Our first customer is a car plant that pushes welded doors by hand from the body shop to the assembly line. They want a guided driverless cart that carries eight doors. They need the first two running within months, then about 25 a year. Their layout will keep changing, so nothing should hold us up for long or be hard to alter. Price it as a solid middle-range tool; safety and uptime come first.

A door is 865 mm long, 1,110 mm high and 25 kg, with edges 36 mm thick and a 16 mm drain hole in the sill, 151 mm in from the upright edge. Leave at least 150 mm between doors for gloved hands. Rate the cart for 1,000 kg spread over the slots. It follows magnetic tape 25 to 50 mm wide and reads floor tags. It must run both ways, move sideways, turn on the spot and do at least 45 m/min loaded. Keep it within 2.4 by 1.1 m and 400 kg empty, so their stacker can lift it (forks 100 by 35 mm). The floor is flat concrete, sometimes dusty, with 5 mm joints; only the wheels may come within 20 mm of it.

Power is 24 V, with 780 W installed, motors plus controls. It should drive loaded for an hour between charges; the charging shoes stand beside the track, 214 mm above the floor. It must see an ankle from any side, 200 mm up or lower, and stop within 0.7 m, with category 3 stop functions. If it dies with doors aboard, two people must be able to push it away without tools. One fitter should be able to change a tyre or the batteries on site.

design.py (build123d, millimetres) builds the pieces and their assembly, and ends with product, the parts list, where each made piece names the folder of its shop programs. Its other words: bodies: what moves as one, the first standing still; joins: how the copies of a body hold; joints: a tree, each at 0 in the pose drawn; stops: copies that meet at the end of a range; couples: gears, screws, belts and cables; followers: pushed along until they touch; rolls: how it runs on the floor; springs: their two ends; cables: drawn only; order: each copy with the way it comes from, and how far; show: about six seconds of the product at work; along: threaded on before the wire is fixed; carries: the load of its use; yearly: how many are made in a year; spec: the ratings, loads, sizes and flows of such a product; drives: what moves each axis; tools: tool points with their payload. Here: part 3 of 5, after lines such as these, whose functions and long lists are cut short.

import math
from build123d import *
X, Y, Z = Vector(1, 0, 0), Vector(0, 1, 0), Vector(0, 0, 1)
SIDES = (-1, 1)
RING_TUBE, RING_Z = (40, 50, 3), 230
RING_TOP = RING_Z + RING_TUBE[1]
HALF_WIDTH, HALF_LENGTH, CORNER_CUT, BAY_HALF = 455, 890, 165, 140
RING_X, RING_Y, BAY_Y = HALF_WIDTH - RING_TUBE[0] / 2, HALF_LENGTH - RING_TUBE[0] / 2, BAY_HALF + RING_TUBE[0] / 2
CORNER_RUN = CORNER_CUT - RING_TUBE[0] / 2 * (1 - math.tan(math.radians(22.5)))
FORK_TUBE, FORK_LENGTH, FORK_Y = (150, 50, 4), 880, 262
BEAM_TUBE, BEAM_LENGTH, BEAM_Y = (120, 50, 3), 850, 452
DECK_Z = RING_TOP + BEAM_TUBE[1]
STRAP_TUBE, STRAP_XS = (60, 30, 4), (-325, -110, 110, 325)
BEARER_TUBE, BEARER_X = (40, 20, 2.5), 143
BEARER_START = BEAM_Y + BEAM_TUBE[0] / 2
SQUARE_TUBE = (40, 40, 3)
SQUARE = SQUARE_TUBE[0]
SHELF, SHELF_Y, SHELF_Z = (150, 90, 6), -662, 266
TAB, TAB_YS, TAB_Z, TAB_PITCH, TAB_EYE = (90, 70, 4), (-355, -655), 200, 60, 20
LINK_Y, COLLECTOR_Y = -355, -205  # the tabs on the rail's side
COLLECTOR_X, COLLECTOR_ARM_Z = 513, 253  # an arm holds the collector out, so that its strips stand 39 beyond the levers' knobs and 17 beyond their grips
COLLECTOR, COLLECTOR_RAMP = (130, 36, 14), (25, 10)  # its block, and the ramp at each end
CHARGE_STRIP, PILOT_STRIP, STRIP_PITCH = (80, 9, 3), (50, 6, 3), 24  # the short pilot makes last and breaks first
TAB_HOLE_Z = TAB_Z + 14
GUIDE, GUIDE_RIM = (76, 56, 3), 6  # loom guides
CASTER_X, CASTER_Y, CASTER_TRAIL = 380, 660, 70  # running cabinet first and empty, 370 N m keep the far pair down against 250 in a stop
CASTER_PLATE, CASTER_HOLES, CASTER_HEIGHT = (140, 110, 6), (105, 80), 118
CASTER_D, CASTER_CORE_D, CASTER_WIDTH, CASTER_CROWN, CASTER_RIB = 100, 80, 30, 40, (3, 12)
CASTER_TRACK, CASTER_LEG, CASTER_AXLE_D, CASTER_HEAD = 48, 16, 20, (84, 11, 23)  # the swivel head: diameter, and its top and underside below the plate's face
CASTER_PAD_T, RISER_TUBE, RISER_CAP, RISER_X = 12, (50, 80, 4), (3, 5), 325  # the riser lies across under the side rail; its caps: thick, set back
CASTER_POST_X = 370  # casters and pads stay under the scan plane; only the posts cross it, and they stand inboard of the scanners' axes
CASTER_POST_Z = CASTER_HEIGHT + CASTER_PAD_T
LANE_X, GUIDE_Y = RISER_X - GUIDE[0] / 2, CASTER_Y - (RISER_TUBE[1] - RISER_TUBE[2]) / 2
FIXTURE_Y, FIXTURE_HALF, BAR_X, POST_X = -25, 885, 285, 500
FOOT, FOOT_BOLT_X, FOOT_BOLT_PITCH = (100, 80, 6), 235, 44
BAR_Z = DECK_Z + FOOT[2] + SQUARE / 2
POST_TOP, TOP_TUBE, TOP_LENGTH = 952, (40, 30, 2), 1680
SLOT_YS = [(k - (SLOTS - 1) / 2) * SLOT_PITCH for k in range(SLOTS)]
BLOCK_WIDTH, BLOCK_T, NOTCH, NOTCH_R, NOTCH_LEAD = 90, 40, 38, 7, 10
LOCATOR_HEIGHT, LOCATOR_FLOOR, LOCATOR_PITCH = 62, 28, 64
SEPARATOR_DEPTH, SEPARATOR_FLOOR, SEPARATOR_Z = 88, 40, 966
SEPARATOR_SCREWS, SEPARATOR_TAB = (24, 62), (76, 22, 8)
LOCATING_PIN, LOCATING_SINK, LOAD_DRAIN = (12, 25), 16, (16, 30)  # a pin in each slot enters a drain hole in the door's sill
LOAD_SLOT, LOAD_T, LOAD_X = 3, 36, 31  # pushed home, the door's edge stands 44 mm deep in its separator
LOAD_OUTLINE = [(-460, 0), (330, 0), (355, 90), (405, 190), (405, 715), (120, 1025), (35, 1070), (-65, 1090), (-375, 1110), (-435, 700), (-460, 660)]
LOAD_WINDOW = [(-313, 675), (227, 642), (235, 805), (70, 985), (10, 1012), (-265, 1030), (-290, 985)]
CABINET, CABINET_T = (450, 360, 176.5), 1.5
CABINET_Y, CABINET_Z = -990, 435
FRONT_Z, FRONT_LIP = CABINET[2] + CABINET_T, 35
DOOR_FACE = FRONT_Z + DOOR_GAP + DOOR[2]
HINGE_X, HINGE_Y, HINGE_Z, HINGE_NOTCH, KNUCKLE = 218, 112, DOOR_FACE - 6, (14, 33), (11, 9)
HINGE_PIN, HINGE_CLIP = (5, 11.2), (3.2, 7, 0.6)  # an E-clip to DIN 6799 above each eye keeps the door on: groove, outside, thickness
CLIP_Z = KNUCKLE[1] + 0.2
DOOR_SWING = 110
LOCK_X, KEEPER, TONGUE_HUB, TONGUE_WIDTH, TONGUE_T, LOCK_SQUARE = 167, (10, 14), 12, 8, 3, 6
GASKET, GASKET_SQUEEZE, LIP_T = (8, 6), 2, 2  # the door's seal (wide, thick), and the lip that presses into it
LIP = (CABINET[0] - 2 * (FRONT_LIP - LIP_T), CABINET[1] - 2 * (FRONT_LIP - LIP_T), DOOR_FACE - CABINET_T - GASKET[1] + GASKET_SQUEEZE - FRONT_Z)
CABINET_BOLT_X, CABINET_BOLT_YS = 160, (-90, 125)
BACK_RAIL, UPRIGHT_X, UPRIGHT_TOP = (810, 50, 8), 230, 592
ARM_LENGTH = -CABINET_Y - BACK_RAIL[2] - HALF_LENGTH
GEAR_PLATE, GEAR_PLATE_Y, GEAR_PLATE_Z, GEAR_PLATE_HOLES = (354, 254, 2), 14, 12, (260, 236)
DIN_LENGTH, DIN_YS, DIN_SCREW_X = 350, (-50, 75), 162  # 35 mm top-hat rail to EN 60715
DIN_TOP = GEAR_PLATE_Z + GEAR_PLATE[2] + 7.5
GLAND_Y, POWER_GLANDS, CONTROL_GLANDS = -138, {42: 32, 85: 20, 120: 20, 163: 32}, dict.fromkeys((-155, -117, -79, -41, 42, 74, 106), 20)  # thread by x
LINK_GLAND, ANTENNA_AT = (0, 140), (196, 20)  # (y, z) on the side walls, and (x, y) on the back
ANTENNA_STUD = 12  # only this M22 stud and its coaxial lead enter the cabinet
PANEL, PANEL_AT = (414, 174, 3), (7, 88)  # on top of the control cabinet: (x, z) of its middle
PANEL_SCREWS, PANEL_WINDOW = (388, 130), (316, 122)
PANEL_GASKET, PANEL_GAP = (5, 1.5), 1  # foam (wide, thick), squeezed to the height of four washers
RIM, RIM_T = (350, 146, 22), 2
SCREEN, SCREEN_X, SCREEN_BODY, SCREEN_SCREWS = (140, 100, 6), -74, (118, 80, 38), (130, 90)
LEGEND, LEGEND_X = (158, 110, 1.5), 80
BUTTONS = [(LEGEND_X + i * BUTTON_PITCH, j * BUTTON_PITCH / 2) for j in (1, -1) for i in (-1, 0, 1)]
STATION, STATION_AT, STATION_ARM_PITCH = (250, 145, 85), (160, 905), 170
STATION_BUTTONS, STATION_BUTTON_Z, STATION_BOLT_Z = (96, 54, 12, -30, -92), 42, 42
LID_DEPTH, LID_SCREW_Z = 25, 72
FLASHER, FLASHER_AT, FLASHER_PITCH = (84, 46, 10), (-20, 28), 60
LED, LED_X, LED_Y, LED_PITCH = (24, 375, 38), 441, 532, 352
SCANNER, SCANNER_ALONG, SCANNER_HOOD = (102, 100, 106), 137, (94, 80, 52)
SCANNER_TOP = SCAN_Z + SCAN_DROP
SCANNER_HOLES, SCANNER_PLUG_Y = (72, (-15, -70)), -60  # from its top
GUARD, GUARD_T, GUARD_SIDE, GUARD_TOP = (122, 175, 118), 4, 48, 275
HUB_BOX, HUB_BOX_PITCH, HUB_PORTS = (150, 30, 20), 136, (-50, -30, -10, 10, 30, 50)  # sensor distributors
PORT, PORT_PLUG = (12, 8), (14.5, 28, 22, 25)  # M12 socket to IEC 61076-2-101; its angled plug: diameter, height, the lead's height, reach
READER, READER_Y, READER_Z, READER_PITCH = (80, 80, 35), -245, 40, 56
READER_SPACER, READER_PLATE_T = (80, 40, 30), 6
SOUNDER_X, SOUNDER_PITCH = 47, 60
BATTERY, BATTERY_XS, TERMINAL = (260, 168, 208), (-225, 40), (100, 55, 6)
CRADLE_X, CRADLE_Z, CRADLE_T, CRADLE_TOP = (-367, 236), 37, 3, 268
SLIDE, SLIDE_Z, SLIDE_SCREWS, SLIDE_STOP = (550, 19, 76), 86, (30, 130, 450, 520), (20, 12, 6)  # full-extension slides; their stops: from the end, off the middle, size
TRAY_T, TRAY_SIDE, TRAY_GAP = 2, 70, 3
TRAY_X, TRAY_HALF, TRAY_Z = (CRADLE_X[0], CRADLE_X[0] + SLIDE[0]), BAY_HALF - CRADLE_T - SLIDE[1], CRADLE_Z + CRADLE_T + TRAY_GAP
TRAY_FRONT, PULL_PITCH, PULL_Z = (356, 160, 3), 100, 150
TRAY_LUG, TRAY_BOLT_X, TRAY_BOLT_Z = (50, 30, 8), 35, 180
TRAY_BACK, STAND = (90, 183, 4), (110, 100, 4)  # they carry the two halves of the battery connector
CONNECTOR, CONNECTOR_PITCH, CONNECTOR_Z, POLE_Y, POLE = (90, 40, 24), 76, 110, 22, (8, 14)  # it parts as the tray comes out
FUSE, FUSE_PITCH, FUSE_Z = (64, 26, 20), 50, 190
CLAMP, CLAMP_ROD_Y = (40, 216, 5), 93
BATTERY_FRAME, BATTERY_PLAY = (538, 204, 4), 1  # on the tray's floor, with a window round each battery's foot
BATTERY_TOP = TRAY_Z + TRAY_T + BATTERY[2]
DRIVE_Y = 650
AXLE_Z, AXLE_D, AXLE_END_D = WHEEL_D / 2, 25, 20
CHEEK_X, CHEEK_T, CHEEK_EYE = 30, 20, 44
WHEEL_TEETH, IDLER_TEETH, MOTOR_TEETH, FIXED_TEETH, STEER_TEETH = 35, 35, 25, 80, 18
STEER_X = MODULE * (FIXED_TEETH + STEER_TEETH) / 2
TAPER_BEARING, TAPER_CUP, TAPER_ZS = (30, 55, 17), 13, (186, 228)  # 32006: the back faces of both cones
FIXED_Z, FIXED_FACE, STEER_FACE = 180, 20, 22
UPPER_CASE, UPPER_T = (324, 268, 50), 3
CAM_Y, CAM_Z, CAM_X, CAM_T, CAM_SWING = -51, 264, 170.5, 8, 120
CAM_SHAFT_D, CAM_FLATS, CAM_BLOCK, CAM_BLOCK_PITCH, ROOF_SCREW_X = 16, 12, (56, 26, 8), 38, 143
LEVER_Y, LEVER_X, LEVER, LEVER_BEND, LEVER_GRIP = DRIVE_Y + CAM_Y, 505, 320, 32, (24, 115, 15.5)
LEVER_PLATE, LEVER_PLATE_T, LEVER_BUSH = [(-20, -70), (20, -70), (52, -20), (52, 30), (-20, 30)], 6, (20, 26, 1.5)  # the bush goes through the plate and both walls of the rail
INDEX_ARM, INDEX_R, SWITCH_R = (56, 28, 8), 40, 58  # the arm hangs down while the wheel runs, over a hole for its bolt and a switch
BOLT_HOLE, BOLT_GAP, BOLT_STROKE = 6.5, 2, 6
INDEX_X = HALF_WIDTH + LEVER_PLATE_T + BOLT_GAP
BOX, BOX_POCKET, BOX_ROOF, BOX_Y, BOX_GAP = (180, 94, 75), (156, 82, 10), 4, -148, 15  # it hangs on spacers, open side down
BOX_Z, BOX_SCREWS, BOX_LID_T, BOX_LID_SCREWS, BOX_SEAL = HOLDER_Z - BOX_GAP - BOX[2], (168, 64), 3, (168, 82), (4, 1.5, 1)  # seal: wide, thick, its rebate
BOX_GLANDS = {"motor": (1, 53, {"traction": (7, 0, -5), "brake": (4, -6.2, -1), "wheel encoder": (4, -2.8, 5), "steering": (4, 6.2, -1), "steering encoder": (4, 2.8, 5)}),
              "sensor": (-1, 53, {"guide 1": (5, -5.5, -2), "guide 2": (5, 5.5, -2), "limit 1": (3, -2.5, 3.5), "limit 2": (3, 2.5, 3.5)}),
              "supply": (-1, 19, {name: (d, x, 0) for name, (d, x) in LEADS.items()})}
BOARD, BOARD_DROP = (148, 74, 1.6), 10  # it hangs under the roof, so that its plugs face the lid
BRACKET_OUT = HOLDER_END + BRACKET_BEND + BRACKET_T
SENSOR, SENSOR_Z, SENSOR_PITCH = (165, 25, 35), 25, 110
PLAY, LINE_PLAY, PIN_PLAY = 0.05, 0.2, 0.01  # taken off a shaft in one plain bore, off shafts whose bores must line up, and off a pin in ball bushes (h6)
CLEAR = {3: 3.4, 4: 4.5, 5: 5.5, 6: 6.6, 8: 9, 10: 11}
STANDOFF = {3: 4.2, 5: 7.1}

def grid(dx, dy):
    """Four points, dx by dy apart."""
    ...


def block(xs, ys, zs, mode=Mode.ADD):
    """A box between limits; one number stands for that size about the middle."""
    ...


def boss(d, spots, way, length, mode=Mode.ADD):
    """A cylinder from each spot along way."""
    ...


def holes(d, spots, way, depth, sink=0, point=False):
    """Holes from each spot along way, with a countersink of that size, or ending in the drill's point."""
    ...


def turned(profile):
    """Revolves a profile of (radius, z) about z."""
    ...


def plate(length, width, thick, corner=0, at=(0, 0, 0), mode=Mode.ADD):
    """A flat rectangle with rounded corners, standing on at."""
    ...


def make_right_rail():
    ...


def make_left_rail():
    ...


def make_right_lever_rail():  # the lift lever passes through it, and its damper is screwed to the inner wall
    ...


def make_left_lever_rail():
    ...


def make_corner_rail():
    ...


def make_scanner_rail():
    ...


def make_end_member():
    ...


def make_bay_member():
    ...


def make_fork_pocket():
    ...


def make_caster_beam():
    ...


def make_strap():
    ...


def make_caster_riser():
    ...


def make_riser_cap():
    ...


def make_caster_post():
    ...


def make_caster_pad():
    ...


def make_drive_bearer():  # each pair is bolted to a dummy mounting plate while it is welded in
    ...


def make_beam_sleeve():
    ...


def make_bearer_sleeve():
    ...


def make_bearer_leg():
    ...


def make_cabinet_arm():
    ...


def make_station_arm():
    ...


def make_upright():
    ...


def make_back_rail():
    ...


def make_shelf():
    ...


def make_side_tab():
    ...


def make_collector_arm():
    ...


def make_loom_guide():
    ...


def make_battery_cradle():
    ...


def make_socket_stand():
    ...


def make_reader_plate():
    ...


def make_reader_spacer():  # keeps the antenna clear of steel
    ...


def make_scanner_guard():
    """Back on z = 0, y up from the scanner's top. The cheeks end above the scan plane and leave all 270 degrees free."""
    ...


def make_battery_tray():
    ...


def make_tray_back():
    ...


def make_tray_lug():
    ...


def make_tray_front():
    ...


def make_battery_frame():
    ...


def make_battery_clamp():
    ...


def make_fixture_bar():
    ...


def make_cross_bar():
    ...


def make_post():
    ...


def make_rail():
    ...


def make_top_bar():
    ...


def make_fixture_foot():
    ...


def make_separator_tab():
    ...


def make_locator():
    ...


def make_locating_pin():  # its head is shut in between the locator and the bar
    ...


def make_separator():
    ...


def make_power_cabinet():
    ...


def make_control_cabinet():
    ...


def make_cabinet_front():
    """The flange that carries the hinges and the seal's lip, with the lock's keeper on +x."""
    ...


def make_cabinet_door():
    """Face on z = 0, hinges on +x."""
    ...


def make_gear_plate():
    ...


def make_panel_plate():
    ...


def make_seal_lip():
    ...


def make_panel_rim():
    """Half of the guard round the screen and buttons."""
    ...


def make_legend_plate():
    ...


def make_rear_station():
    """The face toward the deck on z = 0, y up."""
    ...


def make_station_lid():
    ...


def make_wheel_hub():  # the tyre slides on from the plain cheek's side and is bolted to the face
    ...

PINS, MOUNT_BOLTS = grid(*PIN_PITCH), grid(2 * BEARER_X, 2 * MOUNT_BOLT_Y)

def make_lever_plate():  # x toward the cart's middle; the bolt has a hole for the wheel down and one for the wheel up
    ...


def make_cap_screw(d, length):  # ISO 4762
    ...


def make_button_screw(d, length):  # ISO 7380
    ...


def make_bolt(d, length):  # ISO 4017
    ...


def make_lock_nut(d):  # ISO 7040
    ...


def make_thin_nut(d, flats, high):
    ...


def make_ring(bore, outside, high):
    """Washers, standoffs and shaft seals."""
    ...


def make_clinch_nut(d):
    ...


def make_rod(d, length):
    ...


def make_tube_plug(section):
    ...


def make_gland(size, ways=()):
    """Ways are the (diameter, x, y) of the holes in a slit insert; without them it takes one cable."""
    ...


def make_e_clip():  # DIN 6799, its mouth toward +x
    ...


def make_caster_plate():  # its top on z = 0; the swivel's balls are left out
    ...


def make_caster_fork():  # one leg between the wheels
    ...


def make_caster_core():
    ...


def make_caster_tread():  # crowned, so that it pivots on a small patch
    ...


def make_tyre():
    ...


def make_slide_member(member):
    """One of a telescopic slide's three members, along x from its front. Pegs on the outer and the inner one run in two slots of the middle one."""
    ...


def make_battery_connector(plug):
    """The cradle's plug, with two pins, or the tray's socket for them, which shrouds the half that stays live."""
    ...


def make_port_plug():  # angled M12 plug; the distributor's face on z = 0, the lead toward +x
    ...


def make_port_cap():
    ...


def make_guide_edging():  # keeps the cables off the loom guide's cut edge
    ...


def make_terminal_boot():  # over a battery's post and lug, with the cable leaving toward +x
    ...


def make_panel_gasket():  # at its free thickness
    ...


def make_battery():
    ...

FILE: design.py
def make_screwed_block(size, pitch, screw, foot=None):
    """A moulded housing on z = 0 with two screw holes along x, in feet if it has them."""
    with BuildPart() as p:
        plate(*size, 3)
        if foot:
            for s in SIDES:
                block((s * (pitch / 2 - 6), s * size[0]), size[1], (foot, size[2]), Mode.SUBTRACT)
        holes(CLEAR[screw], [(s * pitch / 2, 0) for s in SIDES], Z, size[2])
    return p.part


def make_tapped_block(size, pitch, screw):
    """A housing on z = 0 with two threads in its back."""
    with BuildPart() as p:
        plate(*size, 3)
        holes(screw, [(s * pitch / 2, 0) for s in SIDES], Z, min(size[2] - 2, 2.5 * screw))
    return p.part


def ramped(length, wide, high, run, rise):
    """A bar on z = 0 whose top falls away at both ends."""
    half = [(length / 2, 0), (length / 2, high - rise), (length / 2 - run, high)]
    with BuildSketch(Plane.XZ) as side:
        Polygon(*half, *[(-x, z) for x, z in half[::-1]], align=None)
    extrude(side.sketch, wide / 2, both=True)


def make_collector():  # the insulating block; its ramps lead the charger's sprung shoe on from either end
    with BuildPart() as p:
        ramped(*COLLECTOR, *COLLECTOR_RAMP)
        holes(5, [(s * TAB_PITCH / 2, 0) for s in SIDES], Z, 12)
    return p.part


def make_contact_strip(size):
    with BuildPart() as p:
        ramped(*size, 8, size[2] - 0.5)
    return p.part


def make_distributor():
    with BuildPart() as p:
        plate(*HUB_BOX, 3)
        boss(PORT[0], [(x, -HUB_BOX[1] / 2, HUB_BOX[2] / 2) for x in HUB_PORTS], -Y, PORT[1])
        for s in SIDES:
            boss(15, [(s * HUB_BOX[0] / 2, 0, HUB_BOX[2] / 2)], X * s, 4)
        holes(CLEAR[3], [(s * HUB_BOX_PITCH / 2, 0) for s in SIDES], Z, HUB_BOX[2])
    return p.part


def make_sounder():
    with BuildPart() as p:
        plate(SOUNDER_PITCH + 14, 16, 4, 7)
        turned([(0, 0), (23, 0), (23, 28), (20, 32), (6, 32), (6, 26), (0, 26)])
        holes(CLEAR[4], [(s * SOUNDER_PITCH / 2, 0) for s in SIDES], Z, 4)
    return p.part


def make_pull_handle():
    with BuildPart() as p:
        with BuildLine(Plane.XZ):
            FilletPolyline((-PULL_PITCH / 2, 0), (-PULL_PITCH / 2, 36), (PULL_PITCH / 2, 36), (PULL_PITCH / 2, 0), radius=14)
        with BuildSketch(Plane((-PULL_PITCH / 2, 0, 0))):
            Circle(6)
        sweep()
        holes(6, [(s * PULL_PITCH / 2, 0) for s in SIDES], Z, 13)
    return p.part


def make_led_housing():
    with BuildPart() as p:
        block(LED[0], LED[1], (0, LED[2] - 14))
        holes(5, [(0, s * LED_PITCH / 2) for s in SIDES], Z, 13)
    return p.part


def make_led_diffuser():
    with BuildPart() as p:
        block(LED[0], LED[1], (LED[2] - 14, LED[2]))
        fillet(p.edges().filter_by(Axis.Y).group_by(Axis.Z)[-1], 9)
    return p.part


def make_scanner():
    """Upside down, its back on z = 0 and its top on y = 0."""
    wide, high, deep = SCANNER
    with BuildPart() as p:
        block(wide, (-high, 0), (0, deep))
        fillet(p.edges().filter_by(Axis.Y).group_by(Axis.Z)[-1], 20)
        chamfer(p.faces().sort_by(Axis.Y)[-1].edges(), 3)
        block(60, (-36, -8), (deep - 2, deep), Mode.SUBTRACT)
        block(44, (-62, -56), (deep - 4, deep), Mode.SUBTRACT)
        holes(6, [(s * SCANNER_HOLES[0] / 2, y) for s in SIDES for y in SCANNER_HOLES[1]], Z, 12)
    return p.part


def make_scanner_display():
    with BuildPart() as p:
        block(60, (-36, -8), (SCANNER[2] - 2, SCANNER[2]))
    return p.part


def make_scanner_hood():
    top, low, high = SCANNER_HOOD
    with BuildPart() as p:
        turned([(0, 0), (top / 2, 0), (low / 2, high - 3), (low / 2 - 3, high), (0, high)])
    return p.part


def make_screen():
    with BuildPart() as p:
        plate(*SCREEN, 4)
        block(*SCREEN_BODY[:2], (-SCREEN_BODY[2], 0))
        block(SCREEN[0] - 22, SCREEN[1] - 22, (SCREEN[2] - 1.5, SCREEN[2]), Mode.SUBTRACT)
        holes(3, grid(*SCREEN_SCREWS), Z, SCREEN[2] - 1)
    return p.part


def make_screen_glass():
    with BuildPart() as p:
        block(SCREEN[0] - 22, SCREEN[1] - 22, (SCREEN[2] - 1.5, SCREEN[2] - 0.5))
    return p.part


def make_panel_device(head):
    """A 22 mm panel device: its head's profile above z = 0, an M22 barrel and contacts below."""
    with BuildPart() as p:
        turned([(0, -40), (10, -40), (10, -16), (11, -16), (11, 0), *head])
    return p.part


PUSH_HEAD = [(14.5, 0), (14.5, 8), (13, 10), (11.5, 10), (11.5, 13), (10, 14), (0, 14)]
STOP_HEAD = [(14.5, 0), (14.5, 8), (11, 10), (11, 18), (20, 20), (20, 26), (15, 31), (0, 32)]
KEY_HEAD = [(14.5, 0), (14.5, 8), (13, 10), (9, 10), (9, 14), (4, 14), (4, 12), (0, 12)]


def make_antenna():  # its radome stands on the outside of the cabinet's back, z = 0, which is its ground plane
    with BuildPart() as p:
        turned([(0, -ANTENNA_STUD), (11, -ANTENNA_STUD), (11, 0), (24, 0), (24, 12), (20, 20), (0, 22)])
    return p.part


def make_din_rail():
    with BuildPart() as p:
        block(DIN_LENGTH, 27, (0, 7.5))
        block(DIN_LENGTH, 35, (6.5, 7.5))
        block(DIN_LENGTH, 25, (1, 7.5), Mode.SUBTRACT)
        holes(CLEAR[4], [(s * DIN_SCREW_X, 0) for s in SIDES], Z, 1)
    return p.part


def make_rail_device(wide, high, deep, nose=0):
    """Switchgear that clips on a 35 mm rail, whose face is z = 0; the terminals lie on the shoulders beside its nose."""
    with BuildPart() as p:
        block(wide, high, (-3, deep))
        if nose:
            block(wide, 45, (deep, deep + nose))
        block(wide, 35.1, (-1, 0), Mode.SUBTRACT)
        block(wide, 34, (-3, 0), Mode.SUBTRACT)
    return p.part


def make_door_seal():  # at its free thickness
    wide, high = LIP[0] - LIP_T, LIP[1] - LIP_T
    with BuildPart() as p:
        plate(wide + GASKET[0], high + GASKET[0], GASKET[1], GASKET[0])
        plate(wide - GASKET[0], high - GASKET[0], GASKET[1], 1, mode=Mode.SUBTRACT)
    return p.part


def make_hinge_pin():
    """The cabinet's half, about its axis z; the cabinet lies toward +y."""
    d, high = KNUCKLE
    reach = HINGE_Z - FRONT_Z
    with BuildPart() as p:
        boss(d, [(0, 0)], -Z, high)
        r, groove, over = (HINGE_PIN[0] - PLAY) / 2, HINGE_CLIP[0] / 2, CLIP_Z + HINGE_CLIP[2] + 0.05
        turned([(0, 0), (r, 0), (r, CLIP_Z), (groove, CLIP_Z), (groove, over), (r, over), (r, HINGE_PIN[1] - 0.3), (r - 0.3, HINGE_PIN[1]), (0, HINGE_PIN[1])])
        block(6, (0, reach), (-high, 0))
        block(6, (d / 2 + 0.5, reach), (0, high))
    return p.part


def make_hinge_eye():
    """The door's half, with its leaf toward +x and a lug that ends the swing."""
    d, high = KNUCKLE
    inside = HINGE_Z - DOOR_FACE + CABINET_T
    with BuildPart() as p:
        boss(d, [(0, 0, -high / 2)], Z, high)
        block((0, 22), (inside, inside + 3), high)
        with PolarLocations(6, 1, 129.5 + DOOR_SWING):
            Box(5, 3, high)
        holes(HINGE_PIN[0], [(0, 0, -high / 2)], Z, high)
    return p.part


LOCK_DEPTH = DOOR_FACE - CABINET[2]


def make_lock_body():
    """Its collar leaves the tongue a quarter turn."""
    end, half = -LOCK_DEPTH - TONGUE_T, TONGUE_HUB / 2
    with BuildPart() as p:
        turned([(6.1, end), (11, end), (11, 0), (14, 0), (14, 2), (12, 4), (8, 4), (8, 0), (6.1, 0)])
        block((-half, 14), (-14, half), (end, -LOCK_DEPTH), Mode.SUBTRACT)
    return p.part


def make_lock_insert():
    end = 0.2 - LOCK_DEPTH - TONGUE_T
    with BuildPart() as p:
        turned([(0, -LOCK_DEPTH), (6, -LOCK_DEPTH), (6, 0), (7.9, 0), (7.9, 3.5), (0, 3.5)])
        block(LOCK_SQUARE - PLAY, LOCK_SQUARE - PLAY, (end, -LOCK_DEPTH))
        block(2, 12, (1.5, 3.5), Mode.SUBTRACT)
        holes(4, [(0, 0, end)], Z, 10)
    return p.part


def make_lock_tongue():  # locked, it points to +x; the ramp on its leading edge draws the door in
    reach, under = CABINET[0] / 2 - FRONT_LIP - LOCK_X - 1, (-LOCK_DEPTH - TONGUE_T, -LOCK_DEPTH)
    with BuildPart() as p:
        boss(TONGUE_HUB, [(0, 0, under[0])], Z, TONGUE_T)
        block((0, 10), TONGUE_HUB, under)
        block((0, reach), TONGUE_WIDTH, under)
        with BuildSketch(Plane.YZ.offset(10)):
            Polygon((TONGUE_WIDTH / 2, under[1]), (-1.5, under[1]), (TONGUE_WIDTH / 2, under[0] + 0.3), align=None)
        extrude(amount=reach, dir=X, mode=Mode.SUBTRACT)
        block(LOCK_SQUARE, LOCK_SQUARE, under, Mode.SUBTRACT)
    return p.part


def make_car_door():
    with BuildPart() as p:
        with BuildSketch(Plane.XZ) as outline:
            Polygon(*LOAD_OUTLINE, align=None)
            Polygon(*LOAD_WINDOW, align=None, mode=Mode.SUBTRACT)
            fillet(outline.vertices(), 20)
        extrude(amount=LOAD_T / 2, both=True)
        fillet(p.edges().filter_by(lambda e: e.geom_type == GeomType.LINE and e.length > 500 and abs(e.center().Z) < 0.01), NOTCH_R)
        holes(LOAD_DRAIN[0], [(BAR_X - LOAD_X, 0)], Z, LOAD_DRAIN[1])
    return p.part


# ======================================================================== Places


def at(point, way=Z, x=None):
    """A place whose z points along way."""
    return Plane(tuple(point), x_dir=x, z_dir=way).location


def run(start, heading, inside):
    """A place for a tube: along heading, with the short side of its mitres toward inside."""
    heading, inside = Vector(heading).normalized(), Vector(inside).normalized()
    return at(start, heading.cross(inside), heading)


def on(spots, z, way=Z):
    return [at((x, y, z), way) for x, y in spots]


def within(frames, *places):
    return [frame * place for frame in frames for place in places]


def copies(piece, places):
    return [place * piece for place in places]


HALVES = [Rot(0, 0, 180), Location()]  # A at the cabinets, B at the far end
DRIVES = within(HALVES, Pos(0, DRIVE_Y, 0))
RING_MID = RING_Z + RING_TUBE[1] / 2
RIGHT_RAIL, LEFT_RAIL = run((RING_X, BAY_Y, RING_MID), Y, -X), run((-RING_X, BAY_Y, RING_MID), Y, X)
SCANNER_RAIL = run((RING_X, RING_Y - CORNER_RUN, RING_MID), (-1, 1), (-1, -1))
SCANNERS = within(HALVES, SCANNER_RAIL * at((SCANNER_ALONG, -RING_TUBE[0] / 2, SCANNER_TOP - RING_MID), -Y, X))
DISTRIBUTORS = within(HALVES, at((0, HALF_LENGTH - RING_TUBE[0], RING_MID), -Y, X))
CASTER_SPOTS = grid(2 * CASTER_X, 2 * CASTER_Y)
CASTERS = [Pos(x, y, CASTER_HEIGHT) * Rot(0, 0, 180) for x, y in CASTER_SPOTS]
CASTER_AXLES = within(CASTERS, *[at((s * CASTER_TRACK / 2, CASTER_TRAIL, CASTER_D / 2 - CASTER_HEIGHT), X) for s in SIDES])
TABS = [at((x, y, TAB_Z), (x, 0, 0), (0, x, 0)) for x, y in (*[(-HALF_WIDTH, y) for y in TAB_YS], (HALF_WIDTH, LINK_Y), (COLLECTOR_X, COLLECTOR_Y))]
COLLECTOR_PLACE = TABS[3] * Pos(0, TAB_HOLE_Z - TAB_Z, TAB[2])
GUIDES = [at((LANE_X, s * y + GUIDE[2] / 2, RING_Z - GUIDE[1] / 2), -Y, X) for y in (GUIDE_Y, BAY_Y) for s in SIDES]
LEDS = [Pos(x, y, RING_TOP) for x, y in grid(2 * LED_X, 2 * LED_Y)]
FOOT_BOLTS = [(x, y + s * FOOT_BOLT_PITCH / 2) for x, y in grid(2 * FOOT_BOLT_X, 2 * BEAM_Y) for s in SIDES]
LOCATORS = [at((s * BAR_X, FIXTURE_Y + y, BAR_Z + SQUARE / 2), X, Y) for s in SIDES for y in SLOT_YS]
SEPARATORS = [at((POST_X - SQUARE / 2, FIXTURE_Y + y, SEPARATOR_Z), Z, Y) for y in SLOT_YS]
CABINETS = POWER, CONTROL = [at((s * CABINET[0] / 2, CABINET_Y, CABINET_Z), -Y, X) for s in SIDES]
PANEL_PLACE = CONTROL * at((PANEL_AT[0], CABINET[1] / 2 + PANEL_GAP, PANEL_AT[1]), Y, X)
HINGE_DROP = KNUCKLE[1] / 2
HINGE_SPOTS = [[Vector(s * (CABINET[0] / 2 + HINGE_X), CABINET_Y - HINGE_Z, CABINET_Z + k * HINGE_Y + HINGE_DROP) for k in SIDES] for s in SIDES]
LOCKS = [at((s * (CABINET[0] / 2 - LOCK_X), CABINET_Y - DOOR_FACE, CABINET_Z), -Y, X * -s) for s in SIDES]
CABINET_GLANDS = [(frame * at((x, GLAND_Y, 0), -Z), size) for frame, glands in zip(CABINETS, (POWER_GLANDS, CONTROL_GLANDS)) for x, size in glands.items()]
GLANDS, BIG_GLANDS = ([place for place, size in CABINET_GLANDS if size == d] for d in (20, 32))
STATION_PLACE = at((*STATION_AT, RING_TOP + STATION[1] / 2), Y, -X)
STATION_GLAND = STATION_PLACE * at((0, -STATION[1] / 2, STATION_BOLT_Z), -Y)
LINK = CONTROL * at((CABINET_T - CABINET[0] / 2, *LINK_GLAND), X)
ANTENNA = CONTROL * at((*ANTENNA_AT, 0), -Z)
PANEL_BUTTONS = within([PANEL_PLACE], *on(BUTTONS, PANEL[2] + LEGEND[2]))
REAR_BUTTONS = [STATION_PLACE * at((x, STATION[1] / 2, STATION_BUTTON_Z), Y) for x in STATION_BUTTONS]
SLIDES = [at((CRADLE_X[0], s * (BAY_HALF - CRADLE_T), SLIDE_Z), Z * -s, X) for s in SIDES]
TRAY_LUG_PLACE = at((CRADLE_X[0] + TRAY_BOLT_X, BAY_HALF + BOLT_GAP, TRAY_BOLT_Z), Y, X)

FUSE_PLACE = at((TRAY_X[1], POLE_Y, FUSE_Z), X, Z)
CONNECTORS = [at((TRAY_X[1], 0, CONNECTOR_Z), X, Y), at((CRADLE_X[1] - STAND[2], 0, CONNECTOR_Z), -X, Y)]
POSTS = [x + s * TERMINAL[0] for x in BATTERY_XS for s in SIDES]
USED_PORTS = [(0, 1, 2, 3, 4, 5), (0, 4, 5)]
PORTS, SPARE_PORTS = ([box * at((x, -HUB_BOX[1] / 2, HUB_BOX[2] / 2), -Y, Z) for box, ports in zip(DISTRIBUTORS, USED_PORTS) for port, x in enumerate(HUB_PORTS) if (port in ports) == used]
                      for used in (True, False))
RODS = [(x, s * CLAMP_ROD_Y) for x in BATTERY_XS for s in SIDES]
SHELF_X = RING_TUBE[0] - HALF_WIDTH + SHELF[0] / 2

# Switchgear: cabinet, rail, places along it, and (wide, high, deep, nose)
GEAR = {"Power terminals": (POWER, 0, [103], (140, 60, 40, 8)), "Isolator": (POWER, 0, [-10], (54, 82, 44, 24)), "Breaker": (POWER, 0, [-100, -130], (18, 82, 44, 24)),
        "Control breaker": (POWER, 0, [-70], (18, 82, 44, 24)), "Release breaker": (POWER, 0, [-160], (18, 82, 44, 24)), "Battery guard": (POWER, 1, [135], (36, 90, 60, 0)),
        "Contactor": (POWER, 1, [-10, -70, -130], (45, 78, 60, 25)), "Converter": (POWER, 1, [70], (40, 90, 90, 0)), "Signal terminals": (CONTROL, 0, [-30], (280, 60, 40, 8)),
        "Radio": (CONTROL, 0, [135], (45, 90, 70, 0)), "PLC": (CONTROL, 1, [-70], (150, 90, 70, 13)), "Safety controller": (CONTROL, 1, [60], (45, 96, 110, 0)),
        "Motion monitor": (CONTROL, 1, [26, 94], (22.5, 96, 110, 0))}


def switchgear(name):
    cabinet, rail, xs, size = GEAR[name]
    return copies(make_rail_device(*size), [cabinet * Pos(x, DIN_YS[rail], DIN_TOP) for x in xs])


def ends(*places):
    return within(HALVES, *places)


def drives(*places):
    return within(DRIVES, *places)


def gear_side(x, y=0):
    """A place x out on the gear side of a drive, at the axle's height; keys lie toward +y."""
    return at((-x, y, AXLE_Z), -X, Y)


def on_levers(x, below=0, way=X):
    """A place on or under each lift lever's axis, x out from the cart's middle."""
    return [at((x, s * LEVER_Y, CAM_Z - below), way, Y) for s in SIDES]


def box_gland(name):
    s, high, _ = BOX_GLANDS[name]
    return at((s * BOX[0] / 2, BOX_Y, BOX_Z + high), X * s, Y * s)


def box_glands(name):
    return copies(make_gland(25, BOX_GLANDS[name][2].values()), drives(box_gland(name)))


PINION_TURN = Pos(STEER_X, 0, 0) * Rot(0, 0, 180 / STEER_TEETH)
PINION_TOP = FIXED_Z + FIXED_FACE
WHEEL_BEARINGS = drives(gear_side(CHEEK_X), at((CHEEK_X, 0, AXLE_Z), X))
TAPER_BEARINGS = drives(Pos(0, 0, TAPER_ZS[0]), at((0, 0, TAPER_ZS[1]), -Z))
CAMS = [at((x, CAM_Y, CAM_Z), -X, -Y) for x in (-CAM_X, CAM_X + CAM_T)]
CAM_BLOCKS = [at((s * (UPPER_CASE[0] + CAM_BLOCK[2]) / 2, CAM_Y, CAM_Z), X * s, Y) for s in SIDES]
LEVERS = [at((0, s * LEVER_Y, CAM_Z), Z * -s, X) for s in SIDES]  # x toward the rail's side, y toward the cart's middle
LEVER_PLATES = [at((HALF_WIDTH, -LEVER_Y, CAM_Z), X, Y), at((HALF_WIDTH + LEVER_PLATE_T, LEVER_Y, CAM_Z), -X, -Y)]
PLUNGERS = [*on_levers(INDEX_X + INDEX_ARM[2], INDEX_R), TRAY_LUG_PLACE * Pos(0, 0, TRAY_LUG[2])]
DAMPERS = on_levers(HALF_WIDTH - RING_TUBE[0], way=-X)
BOX_TOP = BOX_Z + BOX[2]
BOARD_PLACE = at((0, BOX_Y, BOX_TOP - BOARD_DROP), -Z, X)
BRACKETS = [Location(), Rot(0, 0, 180)]
SENSOR_PLACE = at((0, BRACKET_OUT, SENSOR_Z + SENSOR[2] / 2), Y, X)

if __name__ == "__main__":
    push_button, stop_button = make_panel_device(PUSH_HEAD), make_panel_device(STOP_HEAD)
    assembly = Compound(children=[
        *copies(make_bay_member(), ends(run((-RING_X, BAY_Y, RING_MID), X, Y))),  # Bay member
        HALVES[0] * RIGHT_RAIL * make_right_rail(),  # Right rail-1
        HALVES[1] * RIGHT_RAIL * make_right_lever_rail(),  # Right lever rail-1
        HALVES[0] * LEFT_RAIL * make_left_lever_rail(),  # Left lever rail-1
        HALVES[1] * LEFT_RAIL * make_left_rail(),  # Left rail-1
        *copies(make_scanner_rail(), ends(SCANNER_RAIL)),  # Scanner rail
        *copies(make_corner_rail(), ends(run((-RING_X, RING_Y - CORNER_RUN, RING_MID), (1, 1), (1, -1)))),  # Corner rail
        *copies(make_end_member(), ends(run((RING_X - CORNER_RUN, RING_Y, RING_MID), -X, -Y))),  # End member
        *copies(make_fork_pocket(), ends(Pos(-FORK_LENGTH / 2, FORK_Y, RING_TOP + FORK_TUBE[1] / 2))),  # Fork pocket
        *copies(make_caster_beam(), ends(Pos(-BEAM_LENGTH / 2, BEAM_Y, RING_TOP + BEAM_TUBE[1] / 2))),  # Caster beam
        *copies(make_strap(), [run((x, FORK_TUBE[0] / 2 - FORK_Y, RING_TOP + STRAP_TUBE[1] / 2), Y, -X) for x in STRAP_XS]),  # Strap
        *copies(make_caster_riser(), [run((x, y, RING_Z - RISER_TUBE[0] / 2), (x, 0, 0), -Z) for x, y in grid(2 * RISER_X, 2 * CASTER_Y)]),  # Caster riser
        *copies(make_riser_cap(), [at((s * x, y, RING_Z - RISER_TUBE[0] / 2), X * s, Y) for s, y in grid(2, 2 * CASTER_Y) for x in (RISER_X + RISER_CAP[1], HALF_WIDTH - sum(RISER_CAP))]),  # Riser cap
        *copies(make_caster_post(), [run((x, y, CASTER_POST_Z), Z, X) for x, y in grid(2 * CASTER_POST_X, 2 * CASTER_Y)]),  # Caster post
        *copies(make_caster_pad(), CASTERS),  # Caster pad
        *copies(make_drive_bearer(), ends(*[run((s * BEARER_X, BEARER_START, DECK_Z - BEARER_TUBE[1] / 2), Y, -X) for s in SIDES])),  # Drive bearer
        *copies(make_beam_sleeve(), ends(*[run((x, BEAM_Y + y, RING_TOP), Z, Y) for x, y in grid(2 * FOOT_BOLT_X, FOOT_BOLT_PITCH)])),  # Beam sleeve
        *copies(make_bearer_sleeve(), drives(*[run((x, y, DECK_Z - BEARER_TUBE[1]), Z, Y) for x, y in MOUNT_BOLTS])),  # Bearer sleeve
        *copies(make_bearer_leg(), ends(*[run((s * BEARER_X, RING_Y, RING_TOP), Z, Y) for s in SIDES])),  # Bearer leg
        *copies(make_cabinet_arm(), [run((s * UPRIGHT_X, -HALF_LENGTH, RING_MID), -Y, X) for s in SIDES]),  # Cabinet arm
        *copies(make_station_arm(), [run((STATION_AT[0] + s * STATION_ARM_PITCH / 2, HALF_LENGTH, RING_MID), Y, -X) for s in SIDES]),  # Station arm
        *copies(make_upright(), [run((s * UPRIGHT_X, SQUARE / 2 - HALF_LENGTH - ARM_LENGTH, RING_TOP), Z, Y) for s in SIDES]),  # Upright
        *copies(make_back_rail(), [run((-BACK_RAIL[0] / 2, CABINET_Y + BACK_RAIL[2] / 2, CABINET_Z + y), X, Z) for y in CABINET_BOLT_YS]),  # Back rail
        Pos(SHELF_X, SHELF_Y, SHELF_Z) * make_shelf(),  # Shelf-1
        Pos(HALF_WIDTH, COLLECTOR_Y, COLLECTOR_ARM_Z) * make_collector_arm(),  # Collector arm-1
        *copies(make_side_tab(), TABS),  # Side tab
        *copies(make_loom_guide(), GUIDES),  # Loom guide
        *copies(make_guide_edging(), GUIDES),  # Guide grommet
        Pos(sum(CRADLE_X) / 2, 0, CRADLE_Z) * make_battery_cradle(),  # Battery cradle-1
        at((CRADLE_X[1] - STAND[2], 0, CRADLE_Z + CRADLE_T), X, Y) * make_socket_stand(),  # Socket stand-1
        *copies(make_lever_plate(), LEVER_PLATES),  # Lever plate
        Pos(0, READER_Y, READER_Z + READER[2] + READER_SPACER[2]) * make_reader_plate(),  # Reader plate-1
        *copies(make_tube_plug(BEAM_TUBE), ends(*[at((s * BEAM_LENGTH / 2, BEAM_Y, RING_TOP + BEAM_TUBE[1] / 2), X * s, Y) for s in SIDES])),  # Beam plug
        *copies(make_tube_plug(BEARER_TUBE), ends(*[at((s * BEARER_X, HALF_LENGTH, DECK_Z - BEARER_TUBE[1] / 2), Y, X) for s in SIDES])),  # Bearer plug
        *copies(make_tube_plug(RING_TUBE), [at((s * UPRIGHT_X, -HALF_LENGTH - ARM_LENGTH, RING_MID), -Y, X) for s in SIDES]),  # Arm plug
        *copies(make_tube_plug(RING_TUBE), [at((STATION_AT[0] + s * STATION_ARM_PITCH / 2, HALF_LENGTH + ARM_LENGTH, RING_MID), Y, X) for s in SIDES]),  # Arm plug
        *copies(make_tube_plug(SQUARE_TUBE), [Pos(s * UPRIGHT_X, SQUARE / 2 - HALF_LENGTH - ARM_LENGTH, UPRIGHT_TOP) for s in SIDES]),  # Square plug

        *copies(make_caster_plate(), CASTERS),  # Caster plate
        *copies(make_caster_fork(), CASTERS),  # Caster fork
        *copies(make_caster_core(), CASTER_AXLES),  # Caster wheel
        *copies(make_caster_tread(), CASTER_AXLES),  # Caster tread
        *copies(make_ring(10.5, 20, 2), within(CASTERS, *on(grid(*CASTER_HOLES), -CASTER_PLATE[2], -Z))),  # Caster washer
        *copies(make_bolt(10, 20), within(CASTERS, *on(grid(*CASTER_HOLES), -CASTER_PLATE[2] - 2, -Z))),  # Caster bolt

        *copies(make_fixture_bar(), [run((s * BAR_X, FIXTURE_Y - FIXTURE_HALF + SQUARE / 2, BAR_Z), Y, -X) for s in SIDES]),  # Fixture bar
        *copies(make_cross_bar(), [run((-BAR_X - SQUARE / 2, FIXTURE_Y + s * FIXTURE_HALF, BAR_Z), X, Z) for s in SIDES]),  # Cross bar
        *copies(make_post(), [run((POST_X, FIXTURE_Y + s * FIXTURE_HALF, BAR_Z), Z, -X) for s in SIDES]),  # Post
        run((POST_X, FIXTURE_Y - FIXTURE_HALF + SQUARE / 2, POST_TOP - SQUARE / 2), Y, -X) * make_rail(),  # Rail-1
        run((POST_X, FIXTURE_Y - TOP_LENGTH / 2, POST_TOP + TOP_TUBE[1] / 2), Y, -X) * make_top_bar(),  # Top bar-1
        *copies(make_fixture_foot(), [at((x, y, DECK_Z), Z, (x, 0, 0)) for x, y in grid(2 * FOOT_BOLT_X, 2 * BEAM_Y)]),  # Fixture foot
        *copies(make_separator_tab(), within(SEPARATORS, at((-BLOCK_WIDTH / 2, 0, 0), -X, Z))),  # Separator tab
        *copies(make_locator(), LOCATORS),  # Locator
        *copies(make_locating_pin(), on([(BAR_X, FIXTURE_Y + y) for y in SLOT_YS], BAR_Z + SQUARE / 2)),  # Locating pin
        *copies(make_separator(), SEPARATORS),  # Separator
        *copies(make_button_screw(6, 16), within(LOCATORS, *[at((s * LOCATOR_PITCH / 2, -SQUARE_TUBE[2], 0), -Y) for s in SIDES])),  # Locator screw
        *copies(make_button_screw(6, 25), within(SEPARATORS, *[at((-BLOCK_WIDTH / 2 - SEPARATOR_TAB[2], y, 0), -X) for y in SEPARATOR_SCREWS])),  # Separator screw
        *copies(make_tube_plug(SQUARE_TUBE), [Pos(POST_X, FIXTURE_Y + s * FIXTURE_HALF, POST_TOP) for s in SIDES]),  # Square plug
        *copies(make_tube_plug(SQUARE_TUBE), [at((-BAR_X - SQUARE / 2, FIXTURE_Y + s * FIXTURE_HALF, BAR_Z), -X, Y) for s in SIDES]),  # Square plug
        *copies(make_tube_plug(TOP_TUBE), [at((POST_X, FIXTURE_Y + s * TOP_LENGTH / 2, POST_TOP + TOP_TUBE[1] / 2), Y * s, X) for s in SIDES]),  # Top plug
        *copies(make_bolt(10, 75), on(FOOT_BOLTS, DECK_Z + FOOT[2] + 2)),  # Foot bolt
        *copies(make_ring(10.5, 20, 2), on(FOOT_BOLTS, DECK_Z + FOOT[2]) + on(FOOT_BOLTS, RING_TOP, -Z)),  # Foot washer
        *copies(make_lock_nut(10), on(FOOT_BOLTS, RING_TOP - 2, -Z)),  # Foot nut
        Pos(LOAD_X, FIXTURE_Y + SLOT_YS[LOAD_SLOT], BAR_Z + SQUARE / 2 + LOCATOR_FLOOR) * make_car_door(),  # Car door-1

        *copies(make_slide_member("outer"), SLIDES),  # Slide outer
        *copies(make_slide_member("middle"), SLIDES),  # Slide middle
        *copies(make_slide_member("inner"), SLIDES),  # Slide inner
        *copies(make_button_screw(5, 8), [slide * at((x, y, 0), way) for y, way in ((-CRADLE_T, -Y), (SLIDE[1] + TRAY_T, Y)) for slide in SLIDES for x in SLIDE_SCREWS]),  # Slide screw
        Pos(sum(TRAY_X) / 2, 0, TRAY_Z) * make_battery_tray(),  # Battery tray-1
        at((TRAY_X[1] - TRAY_BACK[2], 0, TRAY_Z + TRAY_T), X, Y) * make_tray_back(),  # Tray back-1
        at((CRADLE_X[0], 0, TRAY_Z), -X, -Y) * make_tray_front(),  # Tray front-1
        at((CRADLE_X[0] - TRAY_FRONT[2], 0, PULL_Z), -X, Y) * make_pull_handle(),  # Pull handle-1
        *copies(make_button_screw(6, 12), [at((CRADLE_X[0], s * PULL_PITCH / 2, PULL_Z), X) for s in SIDES]),  # Pull screw
        TRAY_LUG_PLACE * make_tray_lug(),  # Tray lug-1
        Pos(sum(BATTERY_XS) / 2, 0, TRAY_Z + TRAY_T) * make_battery_frame(),  # Battery frame-1
        *copies(make_battery(), [Pos(x, 0, TRAY_Z + TRAY_T) for x in BATTERY_XS]),  # Battery
        *copies(make_terminal_boot(), [at((x, TERMINAL[1], BATTERY_TOP), Z, way) for x, way in zip(POSTS, (X, X, -X, X))]),  # Terminal boot
        *copies(make_battery_clamp(), [Pos(x, 0, BATTERY_TOP) for x in BATTERY_XS]),  # Battery clamp
        *copies(make_thin_nut(6, 11, 5), on(RODS, TRAY_Z + TRAY_T + BATTERY_FRAME[2])),  # Weld nut
        *copies(make_rod(6, 225), on(RODS, TRAY_Z + TRAY_T + 1 + 225)),  # Clamp rod
        *copies(make_lock_nut(6), on(RODS, BATTERY_TOP + CLAMP[2])),  # Clamp nut
        FUSE_PLACE * make_screwed_block(FUSE, FUSE_PITCH, 4, 4),  # Main fuse-1
        CONNECTORS[1] * make_battery_connector(True),  # Battery plug-1
        CONNECTORS[0] * make_battery_connector(False),  # Battery socket-1
        *copies(make_button_screw(4, 8), within([FUSE_PLACE], *on([(s * FUSE_PITCH / 2, 0) for s in SIDES], 4))),  # Fuse screw
        *copies(make_button_screw(4, 8), within(CONNECTORS, *on([(s * CONNECTOR_PITCH / 2, 0) for s in SIDES], 4))),  # Connector screw

        *copies(make_scanner_guard(), SCANNERS),  # Scanner guard
        *copies(make_scanner(), within(SCANNERS, Pos(0, 0, GUARD_T))),  # Scanner
        *copies(make_scanner_display(), within(SCANNERS, Pos(0, 0, GUARD_T))),  # Scanner display
        *copies(make_scanner_hood(), within(SCANNERS, at((0, -SCANNER[1], GUARD_T + SCANNER[2] - SCANNER[0] / 2), -Y))),  # Scanner hood
        *copies(make_cap_screw(6, 12), within(SCANNERS, *on([(s * SCANNER_HOLES[0] / 2, SCANNER_HOLES[1][1]) for s in SIDES], 0, -Z))),  # Scanner screw
        *copies(make_cap_screw(6, 16), within(SCANNERS, *on([(s * SCANNER_HOLES[0] / 2, SCANNER_HOLES[1][0]) for s in SIDES], -RING_TUBE[2], -Z))),  # Scanner bolt
        *copies(make_led_housing(), LEDS),  # LED band
        *copies(make_led_diffuser(), LEDS),  # LED diffuser
        *copies(make_button_screw(5, 12), within(LEDS, *on([(0, s * LED_PITCH / 2) for s in SIDES], -RING_TUBE[2], -Z))),  # LED screw
        *copies(make_distributor(), DISTRIBUTORS),  # Distributor
        *copies(make_cap_screw(3, 25), within(DISTRIBUTORS, *on([(s * HUB_BOX_PITCH / 2, 0) for s in SIDES], HUB_BOX[2]))),  # Distributor screw
        *copies(make_port_plug(), PORTS),  # Sensor plug
        *copies(make_port_cap(), SPARE_PORTS),  # Port cap
        Pos(0, READER_Y, READER_Z) * make_screwed_block(READER, READER_PITCH, 5),  # Tag reader-1
        Pos(-READER_SPACER[0] / 2, READER_Y, READER_Z + READER[2] + READER_SPACER[2] / 2) * make_reader_spacer(),  # Reader spacer-1
        *copies(make_cap_screw(5, 70), on([(s * READER_PITCH / 2, READER_Y) for s in SIDES], READER_Z, -Z)),  # Reader screw
        TABS[2] * at((0, TAB_HOLE_Z - TAB_Z, 0), -Z, X) * make_tapped_block((76, 26, 24), TAB_PITCH, 5),  # Optical link-1
        COLLECTOR_PLACE * make_collector(),  # Charge collector-1
        *copies(make_contact_strip(CHARGE_STRIP), within([COLLECTOR_PLACE], *on([(0, s * STRIP_PITCH / 2) for s in SIDES], COLLECTOR[2]))),  # Charge strip
        COLLECTOR_PLACE * Pos(0, 0, COLLECTOR[2]) * make_contact_strip(PILOT_STRIP),  # Pilot strip-1
        *copies(make_button_screw(5, 12), [tab * at((s * TAB_PITCH / 2, TAB_HOLE_Z - TAB_Z, z), way) for tab, z, way in ((TABS[2], TAB[2], Z), (TABS[3], 0, -Z)) for s in SIDES]),  # Tab screw
        at((SHELF_X + SOUNDER_X, SHELF_Y, SHELF_Z), -Z, Y) * make_sounder(),  # Sounder-1
        *copies(make_button_screw(4, 10), on([(SHELF_X + SOUNDER_X, SHELF_Y + s * SOUNDER_PITCH / 2) for s in SIDES], SHELF_Z - 4, -Z)),  # Sounder screw

        POWER * make_power_cabinet(),  # Power cabinet-1
        CONTROL * make_control_cabinet(),  # Control cabinet-1
        *copies(make_cabinet_front(), [frame * Pos(0, 0, CABINET[2]) * Rot(0, 0, turn) for frame, turn in zip(CABINETS, (0, 180))]),  # Cabinet front
        *copies(make_cabinet_door(), [frame * at((0, 0, DOOR_FACE), -Z, X * s) for frame, s in zip(CABINETS, SIDES)]),  # Cabinet door
        *copies(make_seal_lip(), within(CABINETS, *[Pos(0, 0, FRONT_Z + LIP[2] / 2) * Rot(0, 0, turn) for turn in (0, 180)])),  # Seal lip
        *copies(make_door_seal(), within(CABINETS, Pos(0, 0, DOOR_FACE - CABINET_T - GASKET[1]))),  # Door seal
        *copies(make_hinge_pin(), [Pos(spot) for spots in HINGE_SPOTS for spot in spots]),  # Hinge pin
        *copies(make_hinge_eye(), [at(spot + Z * HINGE_DROP, Z * -s, X * -s) for spots, s in zip(HINGE_SPOTS, SIDES) for spot in spots]),  # Hinge eye
        *copies(make_e_clip(), [at(spot + Z * CLIP_Z, Z, Y) for spots in HINGE_SPOTS for spot in spots]),  # Hinge clip
        *copies(make_lock_body(), LOCKS),  # Lock body
        *copies(make_lock_insert(), LOCKS),  # Lock insert
        *copies(make_lock_tongue(), LOCKS),  # Lock tongue
        *copies(make_button_screw(4, 8), within(LOCKS, at((0, 0, -LOCK_DEPTH - TONGUE_T), -Z))),  # Tongue screw
        *copies(make_thin_nut(22, 26, 4), within(LOCKS, at((0, 0, -CABINET_T), -Z))),  # Lock nut
        *copies(make_button_screw(8, 10), within(CABINETS, *on([(s * CABINET_BOLT_X, y) for s in SIDES for y in CABINET_BOLT_YS], CABINET_T))),  # Cabinet screw
        *copies(make_ring(5, STANDOFF[5], GEAR_PLATE_Z), within(CABINETS, *on([(x, GEAR_PLATE_Y + y) for x, y in grid(*GEAR_PLATE_HOLES)], 0))),  # Plate standoff
        *copies(make_gear_plate(), within(CABINETS, Pos(0, GEAR_PLATE_Y, GEAR_PLATE_Z))),  # Gear plate
        *copies(make_button_screw(5, 10), within(CABINETS, *on([(x, GEAR_PLATE_Y + y) for x, y in grid(*GEAR_PLATE_HOLES)], GEAR_PLATE_Z + GEAR_PLATE[2]))),  # Plate screw
        *copies(make_din_rail(), within(CABINETS, *[Pos(0, y, GEAR_PLATE_Z + GEAR_PLATE[2]) for y in DIN_YS])),  # DIN rail
        *copies(make_clinch_nut(4), within(CABINETS, *on([(s * DIN_SCREW_X, y) for y in DIN_YS for s in SIDES], GEAR_PLATE_Z, -Z))),  # Rail nut
        *copies(make_button_screw(4, 6), within(CABINETS, *on([(s * DIN_SCREW_X, y) for y in DIN_YS for s in SIDES], GEAR_PLATE_Z + GEAR_PLATE[2] + 1))),  # Rail screw
        *switchgear("Power terminals"),  # Power terminals
        *switchgear("Isolator"),  # Isolator
        *switchgear("Breaker"),  # Breaker
        *switchgear("Control breaker"),  # Control breaker
        *switchgear("Release breaker"),  # Release breaker
        *switchgear("Battery guard"),  # Battery guard
        *switchgear("Contactor"),  # Contactor
        *switchgear("Converter"),  # Converter
        *switchgear("Signal terminals"),  # Signal terminals
        *switchgear("Radio"),  # Radio
        *switchgear("PLC"),  # PLC
        *switchgear("Safety controller"),  # Safety controller
        *switchgear("Motion monitor"),  # Motion monitor
        *copies(make_gland(20), [*GLANDS, STATION_GLAND, LINK]),  # Gland
        *copies(make_thin_nut(20, 24, 4), [*within([*GLANDS, STATION_GLAND], at((0, 0, -CABINET_T), -Z)), LINK * at((0, 0, -2 * CABINET_T), -Z)]),  # Gland nut
        *copies(make_gland(32), BIG_GLANDS),  # Power gland
        *copies(make_thin_nut(32, 41, 5), within(BIG_GLANDS, at((0, 0, -CABINET_T), -Z))),  # Power gland nut
        PANEL_PLACE * make_panel_plate(),  # Panel plate-1
        *copies(make_panel_rim(), [PANEL_PLACE * Pos(0, 0, PANEL[2] + RIM[2] / 2) * Rot(0, 0, turn) for turn in (0, 180)]),  # Panel rim
        PANEL_PLACE * Pos(LEGEND_X, 0, PANEL[2]) * make_legend_plate(),  # Legend plate-1
        PANEL_PLACE * Pos(SCREEN_X, 0, PANEL[2]) * make_screen(),  # Touchscreen-1
        PANEL_PLACE * Pos(SCREEN_X, 0, PANEL[2]) * make_screen_glass(),  # Screen glass-1
        *copies(make_button_screw(3, 6), within([PANEL_PLACE], *on([(SCREEN_X + x, y) for x, y in grid(*SCREEN_SCREWS)], 0, -Z))),  # Screen screw
        *copies(make_button_screw(4, 8), within([PANEL_PLACE], *on(grid(*PANEL_SCREWS), PANEL[2]))),  # Panel screw
        *copies(make_clinch_nut(4), within([PANEL_PLACE], *on(grid(*PANEL_SCREWS), -PANEL_GAP - CABINET_T, -Z))),  # Panel clinch nut
        *copies(make_ring(4.3, 12, PANEL_GAP), within([PANEL_PLACE], *on(grid(*PANEL_SCREWS), -PANEL_GAP))),  # Panel spacer
        PANEL_PLACE * Pos(0, 0, -PANEL_GAP) * make_panel_gasket(),  # Panel gasket-1
        *copies(push_button, PANEL_BUTTONS[:2]),  # White button
        PANEL_BUTTONS[2] * push_button,  # Green button-1
        *copies(stop_button, [PANEL_BUTTONS[3], REAR_BUTTONS[4]]),  # Emergency stop
        PANEL_BUTTONS[4] * push_button,  # Red button-1
        PANEL_BUTTONS[5] * make_panel_device(KEY_HEAD),  # Key switch-1
        *copies(push_button, REAR_BUTTONS[:4]),  # Black button
        ANTENNA * make_antenna(),  # Antenna-1
        *copies(make_thin_nut(22, 26, 4), [*within(PANEL_BUTTONS, at((0, 0, -PANEL[2] - LEGEND[2]), -Z)), *within([*REAR_BUTTONS, ANTENNA], at((0, 0, -CABINET_T), -Z))]),  # Button nut

        STATION_PLACE * make_rear_station(),  # Rear station-1
        STATION_PLACE * at((0, 0, STATION[2] + CABINET_T), -Z, X) * make_station_lid(),  # Station lid-1

        *copies(make_clinch_nut(4), [STATION_PLACE * at((s * (STATION[0] / 2 - CABINET_T), 0, LID_SCREW_Z), X * -s) for s in SIDES]),  # Lid nut
        *copies(make_button_screw(4, 8), [STATION_PLACE * at((s * (STATION[0] / 2 + CABINET_T), 0, LID_SCREW_Z), X * s) for s in SIDES]),  # Lid screw
        *copies(make_cap_screw(8, 16), on([(STATION_AT[0] + s * STATION_ARM_PITCH / 2, STATION_AT[1] + STATION_BOLT_Z) for s in SIDES], RING_TOP - RING_TUBE[2], -Z)),  # Station bolt
        *copies(make_lock_nut(8), on([(STATION_AT[0] + s * STATION_ARM_PITCH / 2, STATION_AT[1] + STATION_BOLT_Z) for s in SIDES], RING_TOP + CABINET_T)),  # Station nut
        STATION_PLACE * at((*FLASHER_AT, 0), -Z, X) * make_tapped_block(FLASHER, FLASHER_PITCH, 4),  # Flasher-1
        *copies(make_button_screw(4, 8), within([STATION_PLACE], *on([(FLASHER_AT[0] + s * FLASHER_PITCH / 2, FLASHER_AT[1]) for s in SIDES], CABINET_T))),  # Flasher screw

        *copies(make_wheel_hub(), drives(gear_side(0))),  # Wheel hub
        *copies(make_tyre(), drives(gear_side(0))),  # Tyre
